**Background**

Owners who are out all day want to see their cat or dog, talk to it and reward it. A pet-products brand needs a pet camera that also dispenses treats by tossing them into the room. The brand sells through large retailers, who reopen the price every year and charge back returns. The product sits in the middle of the price range, so cost matters, but jams and complaints cost more than a few saved parts.

**Goals**

- Show the room by day and night, with a view of at least 140 degrees, and carry sound both ways, over home Wi-Fi.
- On a call from the phone, or by hand at the unit, toss two to five dry treats of 5 to 15 mm, up to 5 g in all.
- Land them 0.9 to 1.5 m away when the unit stands on the floor.
- Store 0.4 litre of treats, closed to the pet and opened by hand.
- Let the owner clean everything that touches treats, without tools.
- Do no harm to a finger that reaches into the open store.
- Look at home in a living room.

**Constraints**

- 50,000 units a year.
- At most 140 x 140 mm in plan and 280 mm high.
- At most 1.2 kg empty.
- Stands on a smooth floor or shelf, or hangs on a wall.
- On a smooth surface, a pet's push of 5 N at the top must not tip it.
- Carries 200 N pressed on the middle of its top, and 50 N on its hand control.
- Runs from a 5 V, 1 A wall adapter whose cord ends in a USB-A plug.
- Used in dry rooms, for up to 20 tosses a day over three years.

# The design

**What a toss asks for**

Treats of 1 to 5 g have to leave at about 3.5 m/s to land near 1.2 m. Pushed over 20 mm, that takes about 10 ms. With the pusher's own mass, the energy is about 0.1 J, or some 10 W while it lasts. The adapter gives 5 W, and the camera needs part of that. The energy therefore has to be stored first.

A spinning wheel could store it, but a gap that grips a 5 mm treat jams on one of 15 mm. A spring behind a flat-ended striker pushes any size, so I choose that.

**One column, fed by gravity**

The barrel takes 80 mm of depth and, with its gears, 65 mm of width; the store takes 106 x 89 mm. Beside or behind each other they need at least 154 mm, against the 140 allowed. Stacked, they fit a tower 125 mm square and 260 mm high. From the top come the store, the metering disc, a chute and the barrel, with the outlet 70 mm above the floor. The store sits 11 mm behind the middle, which leaves the front free for the camera and its boards.

The barrel rises at 30 degrees. At 45 degrees a treat would fly a little further, but the same barrel would reach right down to the floor, through the base.

**Portioning treats of unequal size**

A flap that opens for a set time pours small treats fast and lets large ones bridge. A disc with pockets measures by volume. Mine is 70 mm across and 16 mm thick, with four pockets of 20 mm, about 5 cm³ each. The pockets and the holes below them widen downward, so that treats drop freely.

A sloping baffle roofs the drop hole. Its lip stands 19.7 mm above the disc, higher than the largest treat. Soft silicone fingers below the lip strike each pocket level and fold over a treat that stands proud. A beam across the chute counts treats. If it sees fewer than two, the disc gives another pocket, up to three.

The disc's gearmotor is limited to 0.18 A, about 0.10 N m. At the pockets' 23 mm radius that is 4.3 N on a finger.

**Cocking and letting go**

The spring is 1 mm stainless wire, 15 mm across with ten coils, 0.32 N/mm. It is preloaded by 7 mm and cocked by 20 more, so its force runs from 2.2 to 8.6 N and it gives 5.4 N x 0.020 m = 0.11 J. Its wire sees 8 x 8.6 x 14 / π = 307 MPa, about half of the 650 MPa or so that stainless spring wire bears in shear.

A latch with its own release would need a second actuator. A snail cam cocks and releases with one motor: it lifts the striker's lug over 270 degrees, dwells, and drops it. The cam rises less steeply as the spring gets harder. At full load the spring alone asks 8.6 N x 3.1 mm per radian = 0.027 N m. Friction on the cam and in the barrel brings my estimate to 0.08 N m greased and 0.12 dry.

A size 130 motor drives the cam through a worm (28:1) and two 3:1 spur stages, 252:1. Limited to 0.51 A it gives 1.6 mN m x 252 x 0.39 = 0.16 N m. The worm's 4.8 degree lead holds the cocked spring without current only while friction in its mesh exceeds tan 4.8° = 0.08. Greased brass on acetal comes near that; if it creeps in trials, the driver must brake the motor. Acetal and nylon gears alternate in the spur meshes, on steel pins in a closed, greased case.

The striker is acetal and meets a rubber ring at the end of its stroke. Dust that passes it falls through a 1.5 mm slit, which it covers even when cocked, and leaves through the base.

**A shell without a seam**

For a living room I want straight sides and no visible joint. The shell is one ABS moulding. Slides form its undrafted outside and openings, and two cores meet inside at 140 mm height. One core at the same 0.51 degree draft would thicken the wall by 2.1 mm over the 238 mm length; two keep it between 2.0 and 3.1 mm.

The lid is bamboo, routed, 9 mm thick. A silicone fin around its spigot seals the store and holds the lid.

At this volume the other plastic pieces are injection moulded too. ABS serves for the structure. The chassis is split down the middle, so that striker, spring and bumper are laid into an open barrel, and a one-piece mouth hides the split at the outlet.

**Staying put**

Without help, 10.8 N of weight with a 45 mm lever resists only 1.9 N at the top. Resisting 5 N by weight alone takes 2.9 kg, over twice the limit. Four silicone suction cups, at about 8 N each, raise it to about 7 N. For the wall there are two keyholes in the back, each closed inside by a cap.

**Eyes, ears and supply**

A dark polycarbonate strip covers the front electronics and passes infrared, so the night lamps need no windows. The 165 degree lens looks through a bezel, with a foam ring that keeps the lamps' light out of it. The speaker sits behind the right grille.

Camera and lamps take 0.38 A at night. Only one motor runs at a time, and never while the speaker plays, so the worst draw is 0.38 + 0.51 = 0.89 A. The infrared filter's coil would add 3.3 V / 30 ohm = 0.11 A, so the software must not switch it during a toss.

The motor driver sits on the base beside the USB-A socket. Gearbox, feeder and beam have plugs of 5, 6 and 4 ways and the harness one of 10, so they can't be swapped. The harness climbs the left side, outside the treats' way.

**Building and opening it**

Gearbox, launcher, front strip, feeder and base are built separately. The launcher is lowered into the shell onto two guide pins and screwed from above. The strip follows, then the feeder. The base is plugged in while it lies beside the tower, on slack in the leads, and is screwed on last. Two sizes of thread-forming screw hold nearly everything. The owner lifts out the tray with disc, baffle and wiper; a repairer starts with the four screws under the base.

**Check against the brief**

- View: met. The lens covers 165 degrees, and the edges of the strip's notch leave about 159. Night picture, sound and radio range: to be tested.
- Toss by phone or button: rests on software that the model doesn't show; to be tested.
- Jams: the disc is meant to back off and try three times. Trials with treats of every size must show whether that frees it.
- Two to five treats: missed for small treats. The count suits treats of 9 to 12 mm. A pocket takes dozens of 5 mm treats. Of 13 to 15 mm it takes only one or two; after a single one, the second pocket brings the toss to two or three, if the beam counts them rightly: to be tested. Treats under 9 mm need further discs with smaller pockets, sized by trial; each costs a mould.
- Distance: 1.1 to 1.35 m by calculation for 5 g and 1 g, with 15% lost. To be tested; rough treats drag in the barrel and some will fall short. For these the spring must be stronger, but light treats at 1.35 m leave it only about a tenth before they pass 1.5 m; trials must show whether that is enough.
- Store: met, at about 0.44 litre. In a tower of 250 mm it would hold only 0.37; the last 10 mm, 97 x 80 mm across with rounded corners, add 0.07.
- Opening by hand: to be tested. The lid offers only its smooth 9 mm edge to grip. Its pull, about 15 N by estimate, exceeds the tower's weight, so on a surface where the cups don't grip it takes a second hand. Whether it keeps a strong dog out is to be tested.
- Cleaning: partly missed. The tray and its contents wash; the chute and barrel stay in and can only be wiped from their ends. Question to the buyer: will a brush in the box do, or must both come out, which takes a new launcher?
- Finger: 4.3 N at the current limit, but with unusually good gears 0.22 N m / 13 mm = 17 N at the pockets' inner edge; to be tested. If that hurts, the current limit must come down.
- Size: met, 125 x 125 x 260 mm of 140 x 140 x 280. Mass: met, 1,105 g of 1,200, which leaves 95 g for the small parts on the boards, not drawn yet.
- Tipping: about 7 N by estimate, to be tested.
- Wall: missed, as it isn't safe yet. It hangs on two screws, but the lid's pull can lift the tower off them, so it must be held there too, or it falls. A hand-released catch must lock it down on the screws; what it grips, and how fingers reach it against the wall, has to be worked out.
- 200 N on top: the shell hangs on four corner screws, 50 N each. With a 6.3 mm lever on an ear 10 x 3 mm, that is 21 MPa, about half of what ABS bears. To be tested; a load on one corner would be much worse.
- 50 N on the button: its skirt lands on the circuit board, which sees about 45 MPa; FR4 bears over 300. The strip may slip back up to 0.5 mm before the chassis stops it. To be tested.
- Supply: met, 0.89 A of 1 A, provided that the filter's coil rests during a toss.
- Life of about 22,000 tosses: to be tested.
- Looks: for the buyer to judge.
- Price: not costed.

**Next steps**

The model below doesn't have these changes yet. All four points hold up its release.

1. Draw the catch, and pull the lid off a hung tower.
2. Size the discs for small treats by trial, and draw them.
3. Get the buyer's answer on cleaning.
4. Try springs.

design.py (build123d, millimetres) builds the pieces and their assembly, and ends with product, the parts list, where each made piece names the folder of its shop programs. Its other words: bodies: what moves as one, the first standing still; joins: how the copies of a body hold; joints: a tree, each at 0 in the pose drawn; after: joints that move first; holds_by: the pair that keeps a setting, or hand, or load; loose: taken away before the rest moves; stops: copies that meet at the end of a range; couples: gears, screws, belts and cables; followers: pushed along until they touch; springs: their two ends; cables: drawn only; order: each copy with the way it comes from, and how far; show: about six seconds of the product at work; carries: the load of its use; yearly: how many are made in a year; spec: the ratings, loads, sizes and flows of such a product; drives: what moves each axis; tools: tool points with their payload. Part 1 of 3:

FILE: design.py
"""Treat-tossing pet camera: a metering disc drops one dose into a barrel, and a cam-cocked striker throws it."""
import math

from build123d import *


DRAFT, LEAST_DRAFT = 1, 0.55
WALL = 2
GATE_SCAR = 0.5  # the most that a trimmed gate stands proud

# Thread-forming screws: thread, length, head across, head height, pilot, clearance hole, boss
BIG_D, BIG_L, BIG_HEAD, BIG_HEAD_H, BIG_PILOT, BIG_CLEAR, BIG_BOSS = 2.9, 9.5, 5.5, 2.4, 2.2, 3.2, 6.4
SMALL_D, SMALL_L, SMALL_HEAD, SMALL_HEAD_H, SMALL_PILOT, SMALL_CLEAR, SMALL_BOSS = 2.2, 6.5, 4.2, 1.8, 1.65, 2.4, 4.5
PC_PILOT = 1.9  # the mouth of the small screw's pilot in polycarbonate

# Tower
WIDTH, HEIGHT, CORNER = 125, 260, 20
HALF = WIDTH / 2
CUP_H, SHELL_Z, LID_T = 3, 13, 9
SHELL_TOP = HEIGHT - LID_T
WAIST_Z, WAIST_WALL, CORE_DRAFT = 140, 3.1, 0.51  # the wall is thickest where the two cores meet
INSIDE = HALF - WAIST_WALL
EAR_AT, EAR_W, EAR_T, EAR_BOSS = 50, 10, 3, 9.5  # four corner ears that the chassis stands on
EAR_SCREWS = [(sx * EAR_AT, sy * EAR_AT) for sx in (1, -1) for sy in (-1, 1)]
GUIDE_X, GUIDE_Y, GUIDE_D, GUIDE_POINT, GUIDE_PLAY = 52.5, -43, 3.6, 3.5, 0.15  # two pointed pins that locate it
LID_ROUND, LID_BREAK = 1, 0.4
LID_PLUG, LID_PLAY = 7, 1.5  # the spigot under the lid
SEAL_DOWN, SEAL_W, SEAL_DEEP, SEAL_FIN, SEAL_BEND = 3.5, 3, 2, 0.8, 0.6  # the groove in it, and the fin of its seal

# Openings of the shell
NOTCH_HALF, NOTCH_Z, NOTCH_BEVEL = 16.8, 148, 0.3
OUTLET_Y, OUTLET_Z, ELEVATION, BORE_R = -60, 70, 30, 12
FLARE_W, FLARE_H, FLARE_Z, FLARE_DEPTH = 27, 34, 71.5, 1.8
THROAT_R, THROAT_Z = 12.7, 70.2  # stands clear of the treats' way all round
GRILLE_Z, GRILLE_ROWS, GRILLE_PITCH, GRILLE_STEP, GRILLE_HOLE = 127, (6, 7, 8, 7, 6), 3.5, 2, 1.5
PORT_Y, PORT_Z, PORT_W, PORT_H = 24.5, 26, 14.5, 7.5  # clears a USB-A plug of 12 x 4.5
KEYHOLE_X, KEYHOLE_Z, KEYHOLE_D, KEYHOLE_SLOT, KEYHOLE_RISE = 24.5, 152, 8, 4, 5.5  # in the back

# Keyhole caps and their rails
CAP_ROOM_W, CAP_ROOM_H, CAP_DEPTH, CAP_WALL = 11, 17, 4, 1.5
CAP_Z, CAP_HALF, CAP_LEG, CAP_BARB, RAIL_H, RAIL_T, RAIL_HOOK = 155, 10.5, 1.4, 0.6, 10, 1.6, 2

# Plinth and suction cups
PLINTH_W, PLINTH_R = 113, 14
PLINTH_FLOOR, PLINTH_LIP_Z, PLINTH_PLAY = 3.4, 20, 0.2
PLINTH_RIBS, PLINTH_RIB_T, PLINTH_RIB_Z = (-30, 0, 30), 2, 11.5
CUP_D, CUP_TOP_D, CUP_LIP, CUP_AT = 17, 10, 0.4, 37  # under the plinth
CUP_NECK, CUP_HEAD, CUP_HEAD_H = 6, 8.6, 3  # mushroom head
CUPS = [(sx * CUP_AT, sy * CUP_AT) for sx in (1, -1) for sy in (-1, 1)]
FOOT_X, FOOT_Y, FOOT_Z, FOOT_T, FOOT_REACH, FOOT_SEAT_Z = 19, 40, 16, 3, 24, 9  # the chassis' feet
OUTFALL_W, OUTFALL_D, OUTFALL_TOP = 8.5, 6, FOOT_Z - 0.2  # the shaft that takes the barrel's drain out through the floor
FOOT_SCREWS = [(sx * FOOT_X, sy * FOOT_Y) for sx in (1, -1) for sy in (-1, 1)]

# Front strip; its depths are measured from the middle of the tower toward the front
STRIP_FACE, STRIP_HALF, STRIP_BEVEL, STRIP_TOP = 60.6, 16.5, 0.2, 250.8
STRIP_INSIDE, STRIP_BACK, STRIP_FLANGE = 58.4, 57.3, 20.5
FORK_X, FORK_Z, FORK_T, FORK_AT, FORK_END, FORK_HALF = 22.5, 148, 2.2, 51.5, 48, 3.6  # two forks that screw it to the chassis
FORK_SCREWS = [(sx * FORK_X, -FORK_AT) for sx in (1, -1)]
LENS_Z, BEZEL_D, BEZEL_BORE, BEZEL_SINK = 213, 25, 15.4, 1.9
LAMP_Z, LAMP_D, MIC_Z, MIC_HOLE = 197.5, 2.8, 185.5, 1.5
BUTTON_Z, BUTTON_D, BUTTON_GAP, BUTTON_DISH = 153, 23.6, 0.3, 0.8
BUTTON_TRAVEL, BUTTON_FLANGE, BUTTON_FLANGE_T, BUTTON_SKIRT, BUTTON_SKIN = 1, 26.6, 1.3, 20, 1.5
CUSHION_D, CUSHION_WALL, CUSHION_WEB, CUSHION_PAD, CUSHION_PLAY, CUSHION_SQUEEZE = 16.8, 1.4, 0.8, 3.8, 0.1, 0.3
BEZEL_BACK, BEZEL_FLANGE, PIPE_END, PIPE_COLLAR = 57.2, 26.2, 53.4, 4.2
FOAM_T, FOAM_SQUEEZE, SHIELD_D, BOOT_D, BOOT_SQUEEZE, HORN_D = 4, 1.3, 23, 9.6, 0.9, 4.4
LENS_D, LENS_GLASS_D, LENS_FRONT, LENS_DOME = 15, 13, 59.4, 1.4
CAMERA_W, CAMERA_H, CAMERA_EARS, CAMERA_RING = 17, 8, 20, 21  # M12 lens holder with ears 20 apart
SENSOR_ROOM, SENSOR_ROOM_H, COIL_W, COIL_L = 13, 3.5, 11, 5  # its hollow over the image sensor, and the filter's coil under it

# Boards: sides, the face that carries the parts, screws
BOARD_T, BOARD_CORNER = 1.6, 2
MAIN_W, MAIN_Z0, MAIN_Z1, MAIN_FACE = 38, 177, 227, 41.6
MAIN_SCREWS = [(x, z) for x in (-15.5, 15.5) for z in (190, 223.5)]
CAMERA_SCREWS = [(sx * CAMERA_EARS / 2, LENS_Z) for sx in (-1, 1)]
FRONT_W, FRONT_Z0, FRONT_Z1, FRONT_FACE = 24, 133, 201, 52
FRONT_SCREWS = [(0, 136.5), (0, 174)]
CUSHION_H = STRIP_FACE + 0.2 - BUTTON_DISH - BUTTON_SKIN - FRONT_FACE  # from the front board to the button's inside
POWER_X0, POWER_X1, POWER_Y0, POWER_Y1, POWER_Z = -58.5, -26, -34, 38, 20.7
POWER_SCREWS = [(-49, -30), (-30, -30), (-49, 10.5), (-30, 31)]
USB_FRONT, USB_L, USB_W, USB_H, USB_SHEET = -60.2, 14, 13.1, 5.7, 0.3  # USB-A receptacle, mouth 12.5 x 5.1
USB_PINS, USB_LEGS, USB_LEG_HOLE = 13, [(10.29, -6.57), (10.29, 6.57)], 2.3

# JST GH sockets and plugs, 1.25 pitch, and where each socket stands on its board
GH_PITCH, GH_ENDS, GH_T, GH_H, GH_WALL, GH_PLUG_L, GH_FLOOR = 1.25, 4.5, 4.2, 4.2, 0.55, 5.7, 1.2
POWER_ROW_X, POWER_LINK = -31, (-53, -10)
POWER_UNITS = {"Gearbox": (5, 20), "Feeder": (6, 4), "Beam": (4, -14)}  # ways and y: each unit has one plug, and no two are alike
HARNESS_WAYS, LINK_WAYS = 10, 8
MAIN_HARNESS, MAIN_LINK, MAIN_SPEAKER, MAIN_FILTER, MAIN_ANTENNA = (-9.5, 180.5), (9.5, 180.5), (15.5, 199), (-15.5, 197), (-15.5, 205)
FRONT_LINK = (0, 163)

# Hopper, deck and tray
DISC_Y = 11
HOPPER_Z, HOPPER_W, HOPPER_D, HOPPER_R, HOPPER_DRAFT = 150, 106, 89, 18, 1.5
DECK_Z, DECK_HALF, DECK_RIM_HALF, DECK_TOP = 238, 57, 60, 250.6
FLOOR_Z, LID_PLUG_HALF = HOPPER_Z + WALL, DECK_HALF - WALL - LID_PLAY
HOPPER_SCREW_X, HOPPER_SCREW_Y = 38.5, 31
HOPPER_SCREWS = [(sx * HOPPER_SCREW_X, DISC_Y + sy * HOPPER_SCREW_Y) for sx in (1, -1) for sy in (-1, 1)]
COLLAR_D, COLLAR_TOP, DROP_D = 13.4, 158, 22
TRAY_FLOOR, RING_R, RING_TOP, TRAY_TOP = FLOOR_Z + WALL, 35.5, 171, 243.4
TRAY_PLAY, TRAY_FLANGE, TRAY_FLANGE_T, TRAY_GRIP = 0.5, 3, 1.6, 10
LIP_Z, LIP_H, LIP_HALF = 190, 7.5, 44  # the baffle's lip stands higher over the disc than the largest treat, 15, and a folded finger
BAFFLE_SLOPE, BAFFLE_PLAY = 33, 0.25
TAB_W, TAB_T, CATCH_W, CATCH_H, CATCH_Z, CATCH_BARB = 16, 1.5, 10, 3, 239, 0.8
WIPER_EDGE, WIPER_T, WIPER_FINGERS, WIPER_PITCH, WIPER_SLIT = DISC_Y - 10, 3, 9, 9, 1.2
LIP_Y = WIPER_EDGE - WIPER_T
STUD_D, STUD_HEAD, STUD_HEAD_H = 3, 4.2, 2
WIPER_STUDS = [(x, LIP_Z + 3.6) for x in (-36, -12, 12, 36)]

# Metering disc, coupler and drive
DISC_D, DISC_T, DISC_Z, POCKET_D, POCKET_AT, POCKETS = 70, 16, TRAY_FLOOR + 0.3, 20, 23, 4
STEM_D, STEM_FLATS, STEM_H, STEM_STRETCH = 7, 5.6, 12, 0.4
FIN_W, FIN_T, FIN_H, FIN_HUB = 18, 2.4, 19, 9.6
JOURNAL_D, DRIVE_D, DRIVE_FLATS, DRIVE_TOP = 9, 8.4, 6.4, 165
CROWN_R, CROWN_TOP, CROWN_T, FLAG_T, FLAG_W, FLAG_Z, COUPLER_Z, COUPLER_HUB = 9, 149.4, 1.8, 1.2, 2.4, 143.3, 140.4, 6.8
NECK_Z, NECK_D, SHAFT_PLAY = 138.8, 5.4, 0.02  # the hub reaches down between the gearmotor's screws
BRACKET_Z, BRACKET_T, BRACKET_W, BRACKET_D, BRACKET_Y = 137, 1.6, 36, 23, 14.5
BRACKET_SCREWS = [(sx * 14, 16) for sx in (1, -1)]
INDEX_L, INDEX_W, INDEX_H, INDEX_SLOT, INDEX_Z = 6.4, 4.2, 5.6, 3, 141

# Chassis
WEB_HALF, WEB_T, RIB_T, RIB_H, GUSSET_H, GUSSET_END = 47, 2.5, 2.8, 23, 30, 4
BRACE_T, BRACE_Y, BRACE_TOP = 2.2, DISC_Y + HOPPER_SCREW_Y, 147.5  # on the shelf, from ear to ear through the hopper's bosses
SHELF_TOP, SHELF_REACH, SHELF_REAR, SHELF_BAY, SHELF_SIDE = 142.5, 56.5, 53, 15, (45, 24)
SHELF_NOSE = 0.5 - STRIP_BACK  # clear of the strip at the worst of the tolerances
MOTOR_BAY = (21, 2, 31, 98)  # half width, front, rear, floor
WINDOW_AT, WINDOW_SIZE = (27, 78), (26, 26)
DRAIN_AT, DRAIN_SLIT, DRAIN_Y, DRAIN_W, DRAIN_HALF = 49.5, 1.5, -26, 3.5, 3  # the slit stays under the striker, even when it is cocked
CHUTE_HALF, CHUTE_FRONT, CHUTE_REAR = 11.5, -24, -0.7
BEAM_AT, BEAM_SEAT, BEAM_D = (-14, 104), 17, 3  # in the middle of the falling treats
JOIN_SCREWS = [(-38.5, 35), (9, 60), (24, 22), (3, 92), (-38.5, 129), (38.5, 129)]
JOIN_SEAT, JOIN_BOSS_H, DOWELS, DOWEL_D = 3, 9, [(-40, 99), (39, 42)], 3
GEARBOX_POSTS, SPEAKER_POSTS, POST_D = [(-38, 25), (2, 76), (37, 25)], [(-37, 119.5), (37, 119.5)], 7.4
CLIPS, CLIP_GAP, CLIP_H = [(38, 58), (38, 104)], 2.6, 11
NOSE_Y = -57.4

# Barrel, measured backward along its axis from the outlet
FACE_AT, STROKE, OVERTRAVEL = 28, 20, 0.8
BOUNCE = 1.2  # the lug's room ahead of its rest; the bumper gives 0.7 under the blow
STRIKER_R, STRIKER_L, STRIKER_BORE_R, STRIKER_DISH, STRIKER_FLOOR = 11.75, 28, 9.1, 1, 3.5
FLANGE_R, FLANGE_T, LUG_W, LUG_REACH, SLIDE_PLAY = 14.4, 3.4, 6, 24, 0.3
BUMPER_T, BUMPER_R = 3, 15.8
LUG_AT = FACE_AT + STRIKER_L
REAR_STOP = LUG_AT + FLANGE_T + STROKE + OVERTRAVEL
SPRING_D, SPRING_WIRE, SPRING_COILS, SPRING_L, SPRING_PRELOAD = 15, 1, 10, 54, 7  # 0.32 N/mm, 8.6 N cocked, 0.11 J: 3 g fly 1.2 m
SPRING_AT = FACE_AT + STRIKER_FLOOR
MOUTH_R, MOUTH_FRONT, MOUTH_RING, MOUTH_END, MOUTH_COLLAR_R, MOUTH_COLLAR_AT = 14.2, -59.2, 4, 27, 15.7, 24
MOUTH_BORE_R = BORE_R + 0.2  # the treats step down into it
ROOF_R, ROOF_ANGLE, CHUTE_AT = 12.4, 10, 21.5  # the roof closes in from the chute's foot to the mouth's ring, with no step

# Cam and gearbox: 28 x 3 x 3 = 252 to 1
CAM_BASE, CAM_RISE, CAM_DWELL, CAM_HOME, CAM_X, CAM_T, CAM_HUB_L = 7, 270, 10, 50, 19.8, 3.6, 6
CAM_EASE = 0.3  # the rise flattens by this share as the spring gets harder
CAM_TIP = CAM_BASE + STROKE
CAM_SOCKET_Z, SPIGOT_D, SPIGOT_FLATS, OUTPUT_D = 2, 7, 5, 8
MODULE, WHEEL, PINION, SHIFT, BACKLASH = 0.8, 36, 12, 0.3, 0.14
WORM_MODULE, WORM_WHEEL, WORM_PITCH_D, WORM_L, WORM_HUB_D, WORM_HUB_L = 0.6, 28, 7.2, 10, 5, 4.5
WORM_LEAD, WORM_D, WORM_ROOT_D = math.pi * WORM_MODULE, WORM_PITCH_D + 2 * WORM_MODULE, WORM_PITCH_D - 2.5 * WORM_MODULE
WORM_GROOVE = WORM_LEAD / 2 - 2.5 * WORM_MODULE * math.tan(math.radians(20)) + BACKLASH / 2  # at its root
WORM_BORE, WORM_BORE_L = 2, 7.5
CASE_X, CASE_DEPTH, CASE_HALF, CASE_LUG, CASE_EAR = 27, 9.6, 18, 2.8, 2.4
SPLIT_X = CASE_X + CASE_DEPTH
CASE_SEAT = SPLIT_X - CASE_EAR
WIDE_FACE, NARROW_FACE, END_PLAY, PIN_D, PIN_L, SHORT_PIN_L, PIN_END = 4.6, 3.8, 0.2, 2, 18, 12, 46.6
PIN_SEAT, GEAR_BORE = PIN_D + 0.1, PIN_D + 0.15  # the pins lie captive between blind holes
GATE_AT, GATE_D = 3.5, 1.4  # the gate scars of middle gear and worm wheel run outside the cover's thrust bosses
FIRST_X = SPLIT_X - WIDE_FACE / 2
SECOND_X = FIRST_X + WIDE_FACE + 3 * END_PLAY
GEARS_END = SECOND_X + NARROW_FACE
MAGNET_D, MAGNET_T, MAGNET_AT, MAGNET_ANGLE = 5, 2, 19, 20  # in the cam; it passes 2 from the home sensor, which trips at 8

# Speaker, holder and antenna
HOLDER_X, HOLDER_T, SPEAKER_X = 47, 2.4, 56.7
ANTENNA_L, ANTENNA_W, ANTENNA_T, ANTENNA_Z = 40, 10, 0.4, 215

TREAT_D, TREAT_FLIGHT = 10, 200

# Bought units, to their data sheets
N20_W, N20_H, N20_GEARS, N20_CAN, N20_SHAFT, N20_FLAT, N20_SHAFT_L, N20_BOSS, N20_BOSS_H, N20_APART = 12, 10, 9, 15, 3, 2.5, 10, 4, 0.8, 9
M130_D, M130_FLATS, M130_BODY, M130_CAP, M130_TABS, M130_SHAFT, M130_SHAFT_L, M130_BOSS, M130_BOSS_H = 20.1, 15.1, 25, 5, 3, 2, 9, 6.1, 1.6
M130_KNURL, M130_KNURL_L, M130_APART, M130_TAB_T = 2.06, 6, 13.3, 0.4
DISC_CAP_D, DISC_CAP_T, DISC_CAP_PITCH, DISC_CAP_LEAD = 5, 2.2, 2.5, 0.5
SPK_D, SPK_H, SPK_RIM, SPK_RIM_H, SPK_TRAY, SPK_FLOOR, SPK_CUP, SPK_VENT = 36, 5.5, 2.4, 0.7, 3, 29, 16, 3
MIC_D, MIC_H, MIC_FELT, MIC_PORT, MIC_PITCH, MIC_PAD, MIC_PAD_T, MIC_PIN_D, MIC_PIN_L = 6, 2.7, 4.4, 0.8, 2.2, 1.3, 0.2, 0.4, 0.2
HALL_W, HALL_L, HALL_T, HALL_PITCH, HALL_LEAD, HALL_LEAD_L = 4, 3, 1.5, 1.27, 0.4, 14
TACT_W, TACT_H, TACT_HB, TACT_BUTTON, TACT_PY, TACT_SPAN, TACT_TRAVEL = 6, 4.3, 3.5, 3.5, 4.5, 9, 0.25

# Places worked out from the sizes
SIN, COS = math.sin(math.radians(ELEVATION)), math.cos(math.radians(ELEVATION))
SIDE, FRONT = Plane.YZ, Plane.XZ
BORE = Plane((0, OUTLET_Y, OUTLET_Z), x_dir=(0, COS, -SIN), z_dir=(1, 0, 0))  # x backward along the barrel, y above it
ALONG = Plane(BORE.origin, x_dir=(1, 0, 0), z_dir=BORE.x_dir)  # z backward along the barrel


def bore_at(back, above=0):
    return OUTLET_Y + back * COS + above * SIN, OUTLET_Z - back * SIN + above * COS


CAM_Y, AXLE_Z = bore_at(LUG_AT - CAM_BASE, LUG_W / 2)
MIDDLE_Y = CAM_Y + MODULE * (WHEEL + PINION) / 2
WORM_WHEEL_Y = MIDDLE_Y + MODULE * (WHEEL + PINION) / 2
WORM_Y = WORM_WHEEL_Y + (WORM_MODULE * WORM_WHEEL + WORM_PITCH_D) / 2
MOTOR_Z = AXLE_Z + 12
CASE_FRONT, CASE_REAR, TOWER_FRONT = CAM_Y - CASE_HALF, WORM_Y + 12.3, WORM_Y - 12.3
TOWER_TOP = MOTOR_Z + M130_BODY + 2.3
CASE_SCREWS = [((CAM_Y - 4, AXLE_Z + CASE_HALF + CASE_LUG), 90), ((MIDDLE_Y, AXLE_Z - CASE_HALF - CASE_LUG), 90),
               ((TOWER_FRONT - CASE_LUG, TOWER_TOP - 7), 0), ((CASE_REAR + CASE_LUG, AXLE_Z - 4), 0)]
CAM_PLACE = SIDE.location * Location((CAM_Y, AXLE_Z, CAM_X), (0, 0, CAM_HOME - ELEVATION))
MAGNET_SPOT = (MAGNET_AT * math.cos(math.radians(MAGNET_ANGLE)), MAGNET_AT * math.sin(math.radians(MAGNET_ANGLE)))
HOME_AT = tuple((CAM_PLACE * Pos(MAGNET_SPOT)).position)[1:]
SHELF_UNDER = Plane((EAR_AT - EAR_W / 2, 0, WAIST_Z), z_dir=(-math.tan(math.radians(LEAST_DRAFT)), 0, 1))
NOSE = Plane((0, NOSE_Y, 0), z_dir=(-math.tan(math.radians(DRAFT)), 1, 0))
MOUTH_SIDE = Plane((0, 0, 0), x_dir=(0, 0, 1), z_dir=(1, 0, 0))
LOW, HIGH = (Align.CENTER, Align.CENTER, Align.MIN), (Align.CENTER, Align.CENTER, Align.MAX)


# Sketches and features that many pieces use

def lean(height, draft=DRAFT):
    return abs(height) * math.tan(math.radians(draft))


def shell_inside(z):
    return INSIDE + lean(z - WAIST_Z, CORE_DRAFT)


def rounded(width, depth, radius, at=(0, 0), turn=0):
    with BuildSketch() as sketch:
        with Locations(at):
            RectangleRounded(width, depth, radius, rotation=turn) if radius else Rectangle(width, depth, rotation=turn)
    return sketch.sketch


def square(half):
    """The tower's outline, drawn in to a half width."""
    return rounded(2 * half, 2 * half, CORNER - HALF + half)


def outline(points, radius=0, grow=0):
    with BuildSketch() as sketch:
        with BuildLine():
            Polyline(*points, close=True)
        make_face()
        if grow:
            offset(amount=grow, kind=Kind.INTERSECTION)
        if radius:
            fillet(sketch.vertices(), radius)
    return sketch.sketch


def flatted(d, flats, one_side=False):
    with BuildSketch() as sketch:
        Circle(d / 2)
        with Locations((0, flats - d if one_side else 0)):
            Rectangle(2 * d, d if one_side else flats, mode=Mode.INTERSECT)
    return sketch.sketch


def u_shape(half, top):
    with BuildSketch() as sketch:
        with BuildLine():
            Polyline((half, NOTCH_Z), (half, top), (-half, top), (-half, NOTCH_Z))
            ThreePointArc((-half, NOTCH_Z), (0, NOTCH_Z - half), (half, NOTCH_Z))
        make_face()
    return sketch.sketch


def drafted(sketch, root, tip, draft=DRAFT, mode=Mode.ADD, on=Plane.XY):
    """Extrudes a sketch from its root to its tip, narrowing by the draft."""
    body = extrude(Pos(Z=root) * sketch, abs(tip - root), dir=(0, 0, tip - root), mode=Mode.PRIVATE).solid()
    if draft:
        walls = [face for face in body.faces() if abs(face.normal_at().Z) < 0.5]
        body = body.draft(walls, Plane((0, 0, root), z_dir=(0, 0, tip - root)), draft)
    add(on * body, mode=mode)


def pegs(places, root, tip, d, draft=DRAFT, mode=Mode.ADD, on=Plane.XY):
    """Round bosses, or the holes of core pins, d across at their tip."""
    radii = (d / 2 + lean(tip - root, draft), d / 2)[::1 if tip > root else -1]
    with Locations(*[on.location * Pos(u, v, (root + tip) / 2) for u, v in places]):
        Cone(*radii, abs(tip - root), mode=mode) if draft else Cylinder(d / 2, abs(tip - root), mode=mode)


def holes(places, root, tip, d, draft=0, on=Plane.XY):
    pegs(places, root, tip, d, draft, Mode.SUBTRACT, on)


def pilots(places, mouth, floor, d, on=Plane.XY):
    """Holes for thread-forming screws, with a lead-in."""
    holes(places, mouth, floor, d, LEAST_DRAFT, on)
    holes(places, mouth, mouth + math.copysign(0.5, floor - mouth), d, 40, on)


def turned(profile, mode=Mode.ADD):
    """Revolves (radius, z) points about z."""
    revolve(Plane.XZ * outline(profile), Axis.Z, mode=mode)


def gear(module, teeth, shift=0):
    """Involute teeth of 20 degrees, the first on +x."""
    pitch, pressure = module * teeth / 2, math.radians(20)
    base, tip, root = pitch * math.cos(pressure), pitch + module * (1 + shift), pitch - module * (1.25 - shift)
    thick = module * (math.pi / 2 + 2 * shift * math.tan(pressure)) - BACKLASH / 2
    involute = lambda angle: math.tan(angle) - angle
    start = max(base, root)

    def flank(radius, side, tooth):
        half = thick / 2 / pitch + involute(pressure) - involute(math.acos(min(1, base / radius)))
        angle = 2 * math.pi * tooth / teeth + side * half
        return radius * math.cos(angle), radius * math.sin(angle)

    with BuildSketch() as sketch:
        with BuildLine() as tooth:
            for side in (-1, 1):
                ThreePointArc(*[flank(radius, side, 0) for radius in (start, (start + tip) / 2, tip)])
            Line(flank(tip, -1, 0), flank(tip, 1, 0))
            Polyline(flank(start, 1, 0), *([flank(root, 1, 0), flank(root, -1, 1)] if root < base else []), flank(start, -1, 1))
        make_face([edge.rotate(Axis.Z, 360 * k / teeth) for k in range(teeth) for edge in tooth.edges()])
    return sketch.sketch


# The outside

def make_shell():
    grille = [((k - (count - 1) / 2) * GRILLE_PITCH, GRILLE_Z + (row - 2) * GRILLE_STEP) for row, count in enumerate(GRILLE_ROWS) for k in range(count)]
    with BuildPart() as shell:
        drafted(square(HALF), SHELL_Z, SHELL_TOP, 0)
        chamfer(shell.edges().group_by(Axis.Z)[0] + shell.edges().group_by(Axis.Z)[-1], 0.4)
        for end in (SHELL_Z, SHELL_TOP):
            drafted(square(shell_inside(end)), end, WAIST_Z, CORE_DRAFT, Mode.SUBTRACT)
        # corner ears with their bosses and guide pins, and the rails of the keyhole caps
        with BuildSketch(Plane.XY.offset(WAIST_Z)):
            with PolarLocations(EAR_AT * math.sqrt(2), 4, 45):
                Circle(EAR_W / 2)
                Rectangle(7.4, EAR_W, align=(Align.MIN, Align.CENTER))
            for side in (-1, 1):
                SlotCenterPoint((side * (GUIDE_X + INSIDE) / 2, GUIDE_Y - 1), (side * GUIDE_X, GUIDE_Y), GUIDE_D + 1.2)
        extrude(amount=-EAR_T)
        pegs(EAR_SCREWS, WAIST_Z - EAR_T, WAIST_Z - EAR_BOSS, BIG_BOSS)
        pilots(EAR_SCREWS, WAIST_Z, WAIST_Z - EAR_BOSS + 1.5, BIG_PILOT)
        guides = [(side * GUIDE_X, GUIDE_Y) for side in (-1, 1)]
        pegs(guides, WAIST_Z, SHELF_TOP, GUIDE_D, LEAST_DRAFT)
        pegs(guides, SHELF_TOP, SHELF_TOP + GUIDE_POINT, GUIDE_D - 2 * lean(GUIDE_POINT, 20), 20)
        slot, hook = INSIDE - CAP_WALL - 0.2, INSIDE - CAP_WALL - 0.2 - RAIL_T
        stem, tip = CAP_HALF + 0.1, CAP_HALF - RAIL_HOOK
        for x in (-KEYHOLE_X, KEYHOLE_X):
            for side in (-1, 1):
                rail = [(stem, INSIDE + 1), (stem, slot), (tip, slot), (tip, hook), (stem + RAIL_T, hook), (stem + RAIL_T, INSIDE + 1)]
                drafted(outline([(x + side * u, v) for u, v in rail]), WAIST_Z, WAIST_Z + RAIL_H, LEAST_DRAFT)
        # front: the notch of the strip, and the outlet
        drafted(u_shape(NOTCH_HALF + NOTCH_BEVEL, HEIGHT), HALF, HALF - NOTCH_BEVEL, 45, Mode.SUBTRACT, FRONT)
        drafted(u_shape(NOTCH_HALF, HEIGHT), HALF, INSIDE - 1, 0, Mode.SUBTRACT, FRONT)
        with BuildSketch(FRONT.offset(HALF)) as flare:
            with Locations((0, FLARE_Z)):
                Ellipse(FLARE_W / 2, FLARE_H / 2)
        with BuildSketch(FRONT.offset(HALF - FLARE_DEPTH)) as throat:
            with Locations((0, THROAT_Z)):
                Ellipse(THROAT_R, THROAT_R / COS)
        loft(mode=Mode.SUBTRACT)
        extrude(throat.sketch, -WALL, mode=Mode.SUBTRACT)
        for side in (-1, 1):
            holes(grille, side * HALF, side * (INSIDE - 1), GRILLE_HOLE, on=SIDE)
        drafted(rounded(PORT_W, PORT_H, 1, (PORT_Y, PORT_Z)), -HALF, -INSIDE, 3, Mode.SUBTRACT, SIDE)
        # back: keyholes for two wall screws
        with BuildSketch(FRONT.offset(-HALF)):
            with Locations((-KEYHOLE_X, KEYHOLE_Z), (KEYHOLE_X, KEYHOLE_Z)):
                Circle(KEYHOLE_D / 2)
                with Locations((0, KEYHOLE_RISE / 2)):
                    SlotCenterToCenter(KEYHOLE_RISE, KEYHOLE_SLOT, rotation=90)
        extrude(amount=WAIST_WALL + 0.5, mode=Mode.SUBTRACT)
    return shell.part


def make_lid():
    with BuildSketch() as groove:
        add(square(HALF))
        add(square(LID_PLUG_HALF - SEAL_DEEP), mode=Mode.SUBTRACT)
    with BuildPart() as lid:
        drafted(square(HALF), 0, LID_T, 0)
        fillet(lid.edges().group_by(Axis.Z)[-1], LID_ROUND)
        chamfer(lid.edges().group_by(Axis.Z)[0], LID_BREAK)
        drafted(square(LID_PLUG_HALF), 0, -LID_PLUG, 0)
        chamfer(lid.edges().group_by(Axis.Z)[0], LID_BREAK)
        drafted(groove.sketch, SEAL_W / 2 - SEAL_DOWN, -SEAL_W / 2 - SEAL_DOWN, 0, Mode.SUBTRACT)
    return lid.part


def make_lid_seal():
    """Is stretched into the lid's groove. Its fin bends in the hopper's mouth, seals it, centres the lid and holds it with about 15 N"""
    with BuildPart() as seal:
        drafted(square(LID_PLUG_HALF - 0.2), 0.1 - SEAL_W / 2, SEAL_W / 2 - 0.1, 0)
        drafted(square(DECK_HALF - WALL + SEAL_BEND), -SEAL_FIN / 2, SEAL_FIN / 2, 0)
        drafted(square(LID_PLUG_HALF - SEAL_DEEP - 0.2), -SEAL_W, SEAL_W, 0, Mode.SUBTRACT)
    return seal.part


def make_plinth():
    rim, floor = shell_inside(SHELL_Z) - PLINTH_PLAY, CUP_H + PLINTH_FLOOR
    with BuildPart() as plinth:
        drafted(rounded(PLINTH_W, PLINTH_W, PLINTH_R), SHELL_Z, CUP_H, 1.5)
        fillet(plinth.edges().group_by(Axis.Z)[0], 1.5)
        drafted(square(rim), SHELL_Z, PLINTH_LIP_Z, 2)
        fillet([e for e in plinth.edges().filter_by_position(Axis.Z, SHELL_Z - 0.01, SHELL_Z + 0.01)
                if max(abs(e.center().X), abs(e.center().Y)) < PLINTH_W / 2 + 0.1 and math.hypot(e.center().X, e.center().Y) < 76], 1)
        drafted(square(rim - WALL), PLINTH_LIP_Z, SHELL_Z + WALL, mode=Mode.SUBTRACT)
        inner = PLINTH_W - 2 * PLINTH_FLOOR
        drafted(rounded(inner, inner, PLINTH_R - PLINTH_FLOOR), SHELL_Z + WALL, floor, 1.5, Mode.SUBTRACT)
        fillet(plinth.edges().filter_by_position(Axis.Z, floor - 0.01, floor + 0.01), 0.8)
        # ribs, screw wells, posts of the power board and holes of the cups
        for at in PLINTH_RIBS:
            drafted(rounded(PLINTH_RIB_T, inner + 1, 0, (at, 0)), floor, PLINTH_RIB_Z)
            drafted(rounded(inner + 1, PLINTH_RIB_T, 0, (0, at)), floor, PLINTH_RIB_Z)
        pegs(FOOT_SCREWS, floor, FOOT_SEAT_Z, BIG_HEAD + 1.2 + 2 * WALL)
        holes(FOOT_SCREWS, CUP_H, FOOT_SEAT_Z - WALL, BIG_HEAD + 1.2, DRAFT)
        holes(FOOT_SCREWS, CUP_H, FOOT_SEAT_Z, BIG_CLEAR)
        pegs(POWER_SCREWS, floor, POWER_Z, SMALL_BOSS, LEAST_DRAFT)
        pilots(POWER_SCREWS, POWER_Z, floor + 1, SMALL_PILOT)
        holes(CUPS, CUP_H, floor, CUP_NECK)
        # dust and drool from the barrel leave the case here
        drafted(rounded(OUTFALL_W + 2 * WALL, OUTFALL_D + 2 * WALL, WALL + 1, (0, DRAIN_Y)), floor, OUTFALL_TOP)
        drafted(rounded(OUTFALL_W, OUTFALL_D, 1, (0, DRAIN_Y)), CUP_H, FOOT_Z, mode=Mode.SUBTRACT)
    return plinth.part


def make_suction_cup():
    neck = CUP_H + PLINTH_FLOOR
    with BuildPart() as cup:
        turned([(0, 1.5), (3, 1.4), (CUP_D / 2 - 1.2, 0), (CUP_D / 2, 0), (CUP_D / 2, CUP_LIP), (CUP_TOP_D / 2, CUP_H), (CUP_NECK / 2, CUP_H),
                (CUP_NECK / 2, neck), (CUP_HEAD / 2, neck), (CUP_HEAD / 2, neck + 0.6), (CUP_NECK / 2 - 0.7, neck + CUP_HEAD_H), (0, neck + CUP_HEAD_H)])
    return cup.part


def make_keyhole_cap():
    """Closes the shell behind a keyhole; its two legs snap under the rails. Its z points away from the wall"""
    wide, high = CAP_ROOM_W + 2 * CAP_WALL, CAP_ROOM_H + 2 * CAP_WALL
    shoulder, catch = WAIST_Z + RAIL_H - CAP_Z, WAIST_Z - 0.1 - CAP_Z
    leg = [(0, shoulder + 3), (CAP_HALF + RAIL_T, shoulder + 3), (CAP_HALF + RAIL_T, shoulder), (CAP_HALF, shoulder), (CAP_HALF, catch),
           (CAP_HALF + CAP_BARB, catch), (CAP_HALF + CAP_BARB, catch - 0.5), (CAP_HALF - 0.3, catch - 3), (CAP_HALF - CAP_LEG, catch - 3),
           (CAP_HALF - CAP_LEG, shoulder), (0, shoulder)]
    with BuildPart() as cap:
        drafted(rounded(wide, high, 3.5), 0, CAP_DEPTH + CAP_WALL)
        for side in (-1, 1):
            drafted(outline([(side * u, v) for u, v in leg]), 0, CAP_WALL, 0)
        drafted(rounded(CAP_ROOM_W, CAP_ROOM_H, 2), 0, CAP_DEPTH, mode=Mode.SUBTRACT)
        fillet(cap.edges().filter_by_position(Axis.Z, CAP_DEPTH - 0.01, CAP_DEPTH + 0.01), 0.5)
        fillet(cap.edges().group_by(Axis.Z)[-1], 1.5)
    return cap.part


def make_strip():
    """Dark polycarbonate that passes infrared; it carries both front boards."""
    root, tip = STRIP_HALF - WALL, FORK_X + FORK_HALF
    forks = [rounded(tip - root, FORK_T, 0, (side * (root + tip) / 2, FORK_Z + FORK_T / 2)) for side in (-1, 1)]
    with BuildPart() as strip:
        # the flange lies on the shell's drafted wall
        drafted(u_shape(STRIP_FLANGE, DECK_TOP - WALL - 0.1), STRIP_BACK, HALF, 0, on=FRONT)
        for fork in forks:
            drafted(fork, STRIP_BACK, HALF, 0, on=FRONT)
        split(bisect_by=Plane((0, 0.05 - INSIDE, WAIST_Z), z_dir=(0, 1, lean(1, CORE_DRAFT))))
        drafted(u_shape(STRIP_HALF, STRIP_TOP), STRIP_BACK, STRIP_FACE, on=FRONT)
        chamfer(strip.edges().group_by(Axis.Y)[0], STRIP_BEVEL)
        drafted(u_shape(STRIP_HALF - WALL, STRIP_TOP - WALL - 0.4), STRIP_BACK, STRIP_INSIDE, 3, Mode.SUBTRACT, FRONT)
        for fork, (x, _) in zip(forks[::-1], FORK_SCREWS):  # their slots let it be pushed against the wall before the screws clamp it
            drafted(fork, STRIP_BACK, FORK_END, LEAST_DRAFT, on=FRONT)
            drafted(rounded(SMALL_CLEAR + 0.1, 2 * FORK_T, 0, (x, FORK_Z + FORK_T / 2)), FORK_END, FORK_AT + SMALL_D, LEAST_DRAFT, Mode.SUBTRACT, FRONT)
        for places, face in ((MAIN_SCREWS, MAIN_FACE), (FRONT_SCREWS, FRONT_FACE)):  # board posts
            pegs(places, STRIP_INSIDE, face, SMALL_BOSS, LEAST_DRAFT, on=FRONT)
            pilots(places, face, STRIP_INSIDE - 0.4, PC_PILOT - 2 * lean(STRIP_INSIDE - face, LEAST_DRAFT), FRONT)
        for z, d in ((LENS_Z, BEZEL_D), (LAMP_Z, LAMP_D), (MIC_Z, MIC_HOLE), (BUTTON_Z, BUTTON_D + 2 * BUTTON_GAP)):
            holes([(0, z)], STRIP_FACE, STRIP_INSIDE, d, on=FRONT)
        holes([(0, MIC_Z)], STRIP_INSIDE, STRIP_INSIDE + (HORN_D - MIC_HOLE) / 2, MIC_HOLE, 45, FRONT)
        holes([(0, BUTTON_Z)], STRIP_FACE, STRIP_FACE - 0.4, BUTTON_D + 2 * BUTTON_GAP, 45, FRONT)
    return strip.part


def make_bezel():
    """Its z = 0 is the strip's face, as for the button and the light pipe."""
    seat, back, r = STRIP_INSIDE - STRIP_FACE, BEZEL_BACK - STRIP_FACE, BEZEL_D / 2 - 0.1
    with BuildPart() as bezel:
        turned([(BEZEL_BORE / 2, back), (BEZEL_FLANGE / 2, back), (BEZEL_FLANGE / 2, seat), (r, seat), (r, -0.2), (r - 0.2, 0), (r - 0.5, 0),
                (BEZEL_BORE / 2 + 0.6, -BEZEL_SINK), (BEZEL_BORE / 2, -BEZEL_SINK)])
    return bezel.part


def make_button():
    """Its skirt lands on the board, so that a hard push passes the switch by. Pressed at its rim, its middle still goes 0.57; the click needs 0.5."""
    seat, r, low = STRIP_INSIDE - STRIP_FACE, BUTTON_D / 2, 0.2 - BUTTON_DISH
    stop = FRONT_FACE + BUTTON_TRAVEL - STRIP_FACE
    with BuildPart() as button:
        with BuildSketch(Plane.XZ):
            with BuildLine():
                Polyline((r - 1, 0.2), (r - 0.4, 0.2), (r, -0.2), (r, seat), (BUTTON_FLANGE / 2, seat), (BUTTON_FLANGE / 2, seat - BUTTON_FLANGE_T),
                         (BUTTON_SKIRT / 2 + 0.1, seat - BUTTON_FLANGE_T), (BUTTON_SKIRT / 2, stop), (BUTTON_SKIRT / 2 - 1.1, stop),
                         (BUTTON_SKIRT / 2 - 1.3, low - BUTTON_SKIN + 0.3), (CUSHION_PAD, low - BUTTON_SKIN), (0, low - BUTTON_SKIN), (0, low))
                TangentArc((0, low), (r - 1, 0.2), tangent=(1, 0))
            make_face()
        revolve(axis=Axis.Z)
    return button.part


def make_button_cushion():
    """Stands on the board over the switch. Its web returns the button; its pad clicks the switch, and then gives, with 15 N or so"""
    r, under = CUSHION_D / 2, TACT_H + CUSHION_PLAY
    with BuildPart() as cushion:
        turned([(0, under), (r - CUSHION_WALL - 0.1, under), (r - CUSHION_WALL, -CUSHION_SQUEEZE), (r, -CUSHION_SQUEEZE), (r - 0.1, under + CUSHION_WEB),
                (CUSHION_PAD / 2 + 0.1, under + CUSHION_WEB), (CUSHION_PAD / 2, CUSHION_H), (0, CUSHION_H)])
    return cushion.part


def make_light_pipe():
    seat, r = STRIP_INSIDE - STRIP_FACE, LAMP_D / 2 - 0.05
    with BuildPart() as pipe:
        turned([(0, 0), (r - 0.2, 0), (r, -0.2), (r, seat), (PIPE_COLLAR / 2, seat), (PIPE_COLLAR / 2, seat - 1), (r, seat - 1),
                (r - 0.1, PIPE_END - STRIP_FACE), (0, PIPE_END - STRIP_FACE)])
    return pipe.part


def flat_ring(outer, bore, thickness):
    with BuildPart() as ring:
        with BuildSketch():
            Circle(outer / 2)
            Circle(bore / 2, mode=Mode.SUBTRACT)
        extrude(amount=thickness)
    return ring.part


def make_light_shield():
    """Keeps the infrared lamps out of the lens"""
    return flat_ring(SHIELD_D, LENS_D, FOAM_T)


def make_microphone_boot():
    """Is stretched over the capsule, and seals it to its hole"""
    high, grip, knee = STRIP_INSIDE - FRONT_FACE + BOOT_SQUEEZE, MIC_D / 2 - 0.3, MIC_PAD_T + MIC_H + 1
    with BuildPart() as boot:
        turned([(grip, 0), (BOOT_D / 2, 0), (BOOT_D / 2 - 0.1, knee), (HORN_D / 2 + 2, high), (HORN_D / 2, high), (grip, knee)])
    return boot.part


# Hopper and metering unit

def make_hopper():
    middle, drop = [(0, DISC_Y)], [(0, DISC_Y - POCKET_AT)]
    with BuildPart() as hopper:
        drafted(square(DECK_RIM_HALF), DECK_TOP, DECK_TOP - WALL, 0)
        drafted(rounded(2 * NOTCH_HALF, 10, 0, (0, 0.1 - STRIP_BACK - 5)), DECK_TOP, DECK_Z, 0, Mode.SUBTRACT)
        drafted(square(DECK_HALF), DECK_TOP - WALL, DECK_Z)
        chamfer(hopper.edges().group_by(Axis.Z)[0], 0.8)
        drafted(rounded(HOPPER_W, HOPPER_D, HOPPER_R, middle[0]), DECK_Z, HOPPER_Z, HOPPER_DRAFT)
        fillet(hopper.edges().group_by(Axis.Z)[0], 3)
        drafted(square(DECK_HALF - WALL), DECK_TOP, DECK_Z + WALL, mode=Mode.SUBTRACT)
        drafted(rounded(HOPPER_W - 2 * WALL, HOPPER_D - 2 * WALL, HOPPER_R - WALL, middle[0]), DECK_Z + WALL, FLOOR_Z, HOPPER_DRAFT, Mode.SUBTRACT)
        fillet([e for e in hopper.edges().filter_by_position(Axis.Z, FLOOR_Z - 0.01, FLOOR_Z + 0.01)], 1)
        drafted(square(DECK_HALF - WALL + 0.6), DECK_TOP, DECK_TOP - 1.2, 30, Mode.SUBTRACT)  # leads the lid's seal in
        # the collar is the coupler's bearing and the disc's thrust shoulder
        pegs(middle, FLOOR_Z, COLLAR_TOP, COLLAR_D)
        chamfer(hopper.edges().filter_by_position(Axis.Z, COLLAR_TOP - 0.01, COLLAR_TOP + 0.01), 0.4)
        holes(middle, HOPPER_Z, COLLAR_TOP, JOURNAL_D + 0.2, LEAST_DRAFT)
        pegs(drop, HOPPER_Z, SHELF_TOP + 0.3, DROP_D + 2.6)
        holes(drop, SHELF_TOP + 0.3, FLOOR_Z, DROP_D, LEAST_DRAFT)
        pegs(BRACKET_SCREWS, HOPPER_Z, BRACKET_Z + BRACKET_T, SMALL_BOSS, LEAST_DRAFT)
        pilots(BRACKET_SCREWS, BRACKET_Z + BRACKET_T, HOPPER_Z, SMALL_PILOT)
        pegs(HOPPER_SCREWS, HOPPER_Z, HOPPER_Z - 1.5, BIG_BOSS + 3)
        holes(HOPPER_SCREWS, HOPPER_Z - 1.5, HOPPER_Z, BIG_BOSS + 0.3, 12)
        holes(HOPPER_SCREWS, HOPPER_Z, FLOOR_Z, BIG_CLEAR)
    return hopper.part


def bowl(inset, top=TRAY_TOP):
    """The tray's shape, drawn in from its outside: the disc's ring, a funnel of 45 degrees, and the walls that follow the hopper's."""
    ring, knee = RING_R + WALL - inset, RING_TOP - (WALL - inset) * math.tan(math.radians(22.5))
    floor, rim = FLOOR_Z + min(inset, WALL), ring + lean(RING_TOP - TRAY_FLOOR, LEAST_DRAFT)
    shrink = WALL + TRAY_PLAY + inset - lean(top - DECK_Z - WALL, HOPPER_DRAFT)
    with BuildPart(mode=Mode.PRIVATE) as body:
        turned([(0, floor), (ring, floor), (rim, knee), (rim + top - knee, top), (0, top)])
        drafted(rounded(HOPPER_W - 2 * shrink, HOPPER_D - 2 * shrink, HOPPER_R - shrink), top, FLOOR_Z, HOPPER_DRAFT, Mode.INTERSECT)
    return Pos(0, DISC_Y) * body.part


def tray_front(z):
    """The y of the inside of the tray's front wall."""
    return DISC_Y - HOPPER_D / 2 + 2 * WALL + TRAY_PLAY + (DECK_Z + WALL - z) * lean(1, HOPPER_DRAFT)


def make_tray():
    """The food store of 0.44 litre. It lifts off the coupler with the disc, the baffle and the treats in it, and is washed."""
    middle, flange = [(0, DISC_Y)], TRAY_TOP - TRAY_FLANGE_T
    wide, deep = HOPPER_W - 2 * (WALL + TRAY_PLAY), HOPPER_D - 2 * (WALL + TRAY_PLAY)
    with BuildPart(mode=Mode.PRIVATE) as room:
        add(bowl(WALL))
        for side in (-1, 1):  # a seat under each end of the baffle's lip, and a rib behind it
            x = side * (LIP_HALF + 3)
            drafted(rounded(6, WALL + 0.6, 0, (x, LIP_Y - WALL / 2 + 0.2)), RING_TOP, LIP_Z, LEAST_DRAFT, Mode.SUBTRACT)
            drafted(rounded(6, WALL, 0, (x, LIP_Y + WALL / 2)), RING_TOP, LIP_Z + LIP_H, LEAST_DRAFT, Mode.SUBTRACT)
    with BuildPart() as tray:
        add(bowl(0))
        drafted(rounded(wide + 2 * TRAY_FLANGE, deep + TRAY_GRIP + 1.4, HOPPER_R, (0, DISC_Y - TRAY_GRIP / 2 + 0.7)), flange, TRAY_TOP, 0)
        add(room.part, mode=Mode.SUBTRACT)
        pegs(middle, TRAY_FLOOR, COLLAR_TOP - 0.5, COLLAR_D + 4)  # keeps crumbs from the coupler
        holes(middle, FLOOR_Z, COLLAR_TOP, COLLAR_D + 0.6, DRAFT)
        holes(middle, FLOOR_Z, FLOOR_Z + 0.8, COLLAR_D + 0.6, 45)
        holes([(0, DISC_Y - POCKET_AT)], FLOOR_Z, TRAY_FLOOR, DROP_D - 1, DRAFT)
        drafted(rounded(CATCH_W + 1, CATCH_H, 0, (0, CATCH_Z)), -tray_front(CATCH_Z) + WALL + 0.2, -tray_front(CATCH_Z) - 0.2, mode=Mode.SUBTRACT, on=FRONT)
    return tray.part


def baffle_face():
    """The baffle's food side, seen from the side: up the lip, up the slope, and up the tab."""
    tab = lambda z: tray_front(z) + 0.05 + TAB_T
    slope_at = lambda y: LIP_Z + LIP_H + lean(LIP_Y - y, BAFFLE_SLOPE)
    knee = slope_at(tab(slope_at(tab(TRAY_TOP))))
    return [(LIP_Y, LIP_Z), (LIP_Y, LIP_Z + LIP_H), (tab(knee), knee), (tab(TRAY_TOP), TRAY_TOP - 0.4)]


def make_baffle():
    """Roofs the drop hole and carries the wiper. It stands on the tray's seats, and its tab hooks into the tray's window, until it is pulled back."""
    foot, bend, knee, top = baffle_face()
    under, wall = lean(WALL, 45 - BAFFLE_SLOPE / 2), lambda z: tray_front(z) + 0.05
    end = (knee[0] - 4, knee[1] + lean(4, BAFFLE_SLOPE))
    slope = [foot, bend, end, (end[0] - WALL, end[1] - under), (LIP_Y - WALL, bend[1] - under), (LIP_Y - WALL, LIP_Z)]
    high, low = CATCH_Z + CATCH_H / 2 - 0.1, CATCH_Z - CATCH_H / 2 + 0.2
    with BuildPart() as baffle:
        drafted(outline(slope), -HOPPER_W / 2, HOPPER_W / 2, 0, on=SIDE)
        add(bowl(WALL + BAFFLE_PLAY), mode=Mode.INTERSECT)
        drafted(outline([knee, top, (wall(top[1]), top[1]), (wall(knee[1]), knee[1] - 1.2)]), -TAB_W / 2, TAB_W / 2, 0, on=SIDE)
        barb = wall(CATCH_Z) - 0.05 - CATCH_BARB
        drafted(outline([(wall(low) + 0.1, low), (barb, high - 0.6), (barb, high - lean(CATCH_BARB, 3)), (wall(high) + 0.1, high)]), -CATCH_W / 2, CATCH_W / 2, 0, on=SIDE)
        holes(WIPER_STUDS, -LIP_Y, WALL - LIP_Y, STUD_D, on=FRONT)
    return baffle.part


def make_wiper():
    """Its fingers strike each pocket level, and fold over a treat that stands out of one. Its z points forward, from its face toward the food."""
    half, tips, corner = LIP_HALF - 0.2, DISC_Z + DISC_T + 0.7, RING_R - 3
    side = [(corner, tips), (half, tips + half - corner), (half, LIP_Z + LIP_H - 0.2)]
    with BuildPart() as wiper:
        with BuildSketch():
            add(outline(side + [(-x, z) for x, z in side[::-1]]))
            with Locations((0, tips)):
                with GridLocations(WIPER_PITCH, 0, WIPER_FINGERS - 1, 1):
                    SlotOverall(2 * (LIP_Z - tips), WIPER_SLIT, rotation=90, mode=Mode.SUBTRACT)
        extrude(amount=WIPER_T)
        chamfer(wiper.edges().group_by(Axis.Y)[-1].sort_by(Axis.Z)[0], WIPER_T - 0.6)
        pegs(WIPER_STUDS, WIPER_T, WIPER_T + WALL, STUD_D, 0)  # studs, whose heads are pulled through the baffle's lip
        pegs(WIPER_STUDS, WIPER_T + WALL, WIPER_T + WALL + STUD_HEAD_H, STUD_HEAD - 2 * lean(STUD_HEAD_H, 25), 25)
    return wiper.part

def make_disc():
    """Each pocket takes 5 cm3: two to five treats of 9 to 12, more of smaller ones, one or two of 13 to 15."""
    pockets = [(p.position.X, p.position.Y) for p in PolarLocations(POCKET_AT, POCKETS)]
    shoulder, roof = COLLAR_TOP - DISC_Z, DISC_T - WALL
    with BuildPart() as disc:
        pegs([(0, 0)], 0, DISC_T, DISC_D - 2 * lean(DISC_T, LEAST_DRAFT), LEAST_DRAFT)
        with BuildSketch(mode=Mode.PRIVATE) as hollow:
            Circle(DISC_D / 2 - 1.8)
            with Locations(*pockets):
                Circle(POCKET_D / 2 + 1.7, mode=Mode.SUBTRACT)
            fillet(hollow.vertices(), 1.5)
        drafted(hollow.sketch, 0, roof, LEAST_DRAFT, Mode.SUBTRACT)
        holes(pockets, 0, DISC_T, POCKET_D, LEAST_DRAFT)
        pegs([(0, 0)], roof, shoulder, DRIVE_D + 3.6)
        drafted(flatted(DRIVE_D + 0.3, DRIVE_FLATS + 0.3), shoulder, roof, LEAST_DRAFT, Mode.SUBTRACT)
        holes([(0, 0)], shoulder, shoulder + 1, DRIVE_FLATS + 0.3, 45)
        drafted(flatted(STEM_D, STEM_FLATS), DISC_T, DISC_T + STEM_H, LEAST_DRAFT)  # the stirrer's stem
        chamfer(disc.edges().group_by(Axis.Z)[-1], 0.5)
        holes([(0, 0)], roof, DISC_T + STEM_H - WALL, STEM_FLATS - 2.8, DRAFT)
    return disc.part


def make_stirrer():
    """Is stretched over the disc's stem. Its soft fins loosen the treats, and give way to one that lies against the wiper."""
    with BuildPart() as stirrer:
        pegs([(0, 0)], 0, STEM_H + WALL, FIN_HUB - 2 * lean(STEM_H + WALL))
        fillet(stirrer.edges().group_by(Axis.Z)[-1], 1.5)
        drafted(rounded(FIN_W, FIN_T, 1, turn=45), 0, FIN_H, LEAST_DRAFT)
        drafted(flatted(STEM_D - STEM_STRETCH, STEM_FLATS - STEM_STRETCH), 0, STEM_H, LEAST_DRAFT, Mode.SUBTRACT)
    return stirrer.part


def make_coupler():
    """Is pushed on the gearmotor's D shaft, 8 deep, captive under the hopper's floor; its four flags index the disc."""
    crown, shaft_end, shoulder = CROWN_TOP - CROWN_T, BRACKET_Z + N20_SHAFT_L, COLLAR_TOP - 0.6
    with BuildPart() as coupler:
        turned([(0, NECK_Z), (NECK_D / 2 - 0.05, NECK_Z), (NECK_D / 2, COUPLER_Z), (COUPLER_HUB / 2 - 0.1, COUPLER_Z), (COUPLER_HUB / 2, crown),
                (CROWN_R + FLAG_T / 2 + 0.2, crown), (CROWN_R + FLAG_T / 2 + 0.2, CROWN_TOP), (JOURNAL_D / 2, CROWN_TOP), (JOURNAL_D / 2 - 0.06, shoulder), (0, shoulder)])
        drafted(flatted(DRIVE_D, DRIVE_FLATS), shoulder, DRIVE_TOP, LEAST_DRAFT)
        chamfer(coupler.edges().group_by(Axis.Z)[-1], 0.6)
        for flag in PolarLocations(CROWN_R - 0.1, POCKETS):
            drafted(flag * rounded(FLAG_T, FLAG_W, 0), crown, FLAG_Z)
        holes([(0, 0)], DRIVE_TOP, shaft_end + 1.6, 3.4, LEAST_DRAFT)
        drafted(flatted(N20_SHAFT + SHAFT_PLAY, N20_FLAT + SHAFT_PLAY, one_side=True), NECK_Z, shaft_end, 0, Mode.SUBTRACT)
        holes([(0, 0)], NECK_Z, NECK_Z + 0.3, N20_SHAFT + SHAFT_PLAY, 45)
    return coupler.part


def make_motor_bracket():
    """Its origin is the middle of the gearmotor's face."""
    seat, at = INDEX_Z - BRACKET_Z, (0, CROWN_R)
    with BuildPart() as bracket:
        with BuildSketch():
            with Locations((0, BRACKET_Y - DISC_Y)):
                RectangleRounded(BRACKET_W, BRACKET_D, 4)
            Circle(N20_BOSS / 2 + 0.1, mode=Mode.SUBTRACT)
            with GridLocations(N20_APART, 0, 2, 1):
                Circle(0.9, mode=Mode.SUBTRACT)
            with Locations(*[(x, y - DISC_Y) for x, y in BRACKET_SCREWS]):
                Circle(SMALL_CLEAR / 2, mode=Mode.SUBTRACT)
        extrude(amount=BRACKET_T)
        drafted(rounded(INDEX_W + 3, INDEX_L + 3, 1, at), BRACKET_T, seat + 1.9)
        drafted(rounded(INDEX_W + 0.2, INDEX_L + 0.2, 0, at), seat + 1.9, seat, 0, Mode.SUBTRACT)
        drafted(rounded(INDEX_W - 1, INDEX_L - 1.4, 0.5, at), 0, seat, mode=Mode.SUBTRACT)
    return bracket.part


# Chassis and launcher

def chute(grow=0):
    """The way of the treats, seen from the side."""
    top = SHELF_TOP + 5
    return outline([bore_at(CHUTE_AT, 2), bore_at(FACE_AT + STROKE - 1.5, 2), bore_at(FACE_AT + STROKE - 1.5, 16), (CHUTE_REAR, SHELF_TOP - 5), (CHUTE_REAR, top),
                    (CHUTE_FRONT, top), (CHUTE_FRONT, SHELF_TOP - 5), bore_at(CHUTE_AT, 16)], grow=grow)


def roof(grow=0):
    """Gathers the flying treats from the chute's foot into the mouth's ring: a half pipe that rises less steeply than the barrel."""
    ring, slope = MOUTH_FRONT + MOUTH_RING, math.radians(ELEVATION - ROOF_ANGLE)
    with BuildPart(mode=Mode.PRIVATE) as pipe:
        with BuildSketch(FRONT.offset(-ring)):
            with Locations((0, bore_at((ring - OUTLET_Y) / COS)[1])):
                Ellipse(ROOF_R + grow, (ROOF_R + grow) / COS)
        extrude(amount=CHUTE_AT + 4, dir=(0, math.cos(slope), -math.sin(slope)))
        split(bisect_by=Plane(BORE.origin + BORE.y_dir, z_dir=BORE.y_dir))
        split(bisect_by=SIDE)
    return pipe.part


def barrel_inside():
    """Seat of the mouth, bore, bumper groove, run of the flange and spring pocket; every step leans for draft."""
    seat, run, pocket, end = MOUTH_R + 0.05, FLANGE_R + SLIDE_PLAY, SPRING_D / 2 + 0.4, SPRING_AT + SPRING_L
    return outline([(-12, 0), (-12, seat), (MOUTH_COLLAR_AT - 0.3, seat), (MOUTH_COLLAR_AT, MOUTH_COLLAR_R + 0.1), (MOUTH_END, MOUTH_COLLAR_R + 0.1), (MOUTH_END + 0.3, BORE_R),
                    (LUG_AT - BUMPER_T - 0.2, BORE_R), (LUG_AT - BUMPER_T + 0.1, BUMPER_R), (LUG_AT, BUMPER_R), (LUG_AT + 0.2, run), (REAR_STOP, run), (REAR_STOP + 0.6, pocket),
                    (end, pocket), (end + 0.6, 0)])


def barrel_outside():
    nose, collar, waist, rear, end = MOUTH_R + WALL, MOUTH_COLLAR_R + WALL, BORE_R + 2.2, BUMPER_R + 1.6, SPRING_AT + SPRING_L + WALL
    return outline([(-10, 0), (-10, nose), (MOUTH_COLLAR_AT - 3.4, nose), (MOUTH_COLLAR_AT - 1.6, collar), (MOUTH_END + 1.6, collar), (MOUTH_END + 3.4, waist), (LUG_AT - BUMPER_T - 3, waist),
                    (LUG_AT - BUMPER_T - 1.2, rear), (REAR_STOP + WALL, rear), (REAR_STOP + WALL + 0.7, SPRING_D / 2 + 2.4), (end, SPRING_D / 2 + 2.4), (end + 0.8, 0)])


def lug_slot():
    front, rear = LUG_AT - BOUNCE, REAR_STOP + SLIDE_PLAY
    return rounded(rear - front, LUG_W + 2 * SLIDE_PLAY, 0, ((front + rear) / 2, 0))


def drain(grow=0, foot=FOOT_Z - 1):
    """Dust and drool that pass the striker run out here, and down through the plinth; it never narrows on the way."""
    front, rear, knee = DRAIN_Y - DRAIN_W / 2, DRAIN_Y + DRAIN_W / 2, bore_at(DRAIN_AT + DRAIN_SLIT, -BORE_R - 5)[1]
    return outline([bore_at(DRAIN_AT, 2 - BORE_R), bore_at(DRAIN_AT + DRAIN_SLIT, 2 - BORE_R), (rear, knee), (rear, foot + grow), (front, foot + grow), (front, knee - 2),
                    bore_at(DRAIN_AT, -BORE_R - 2)], grow=grow)
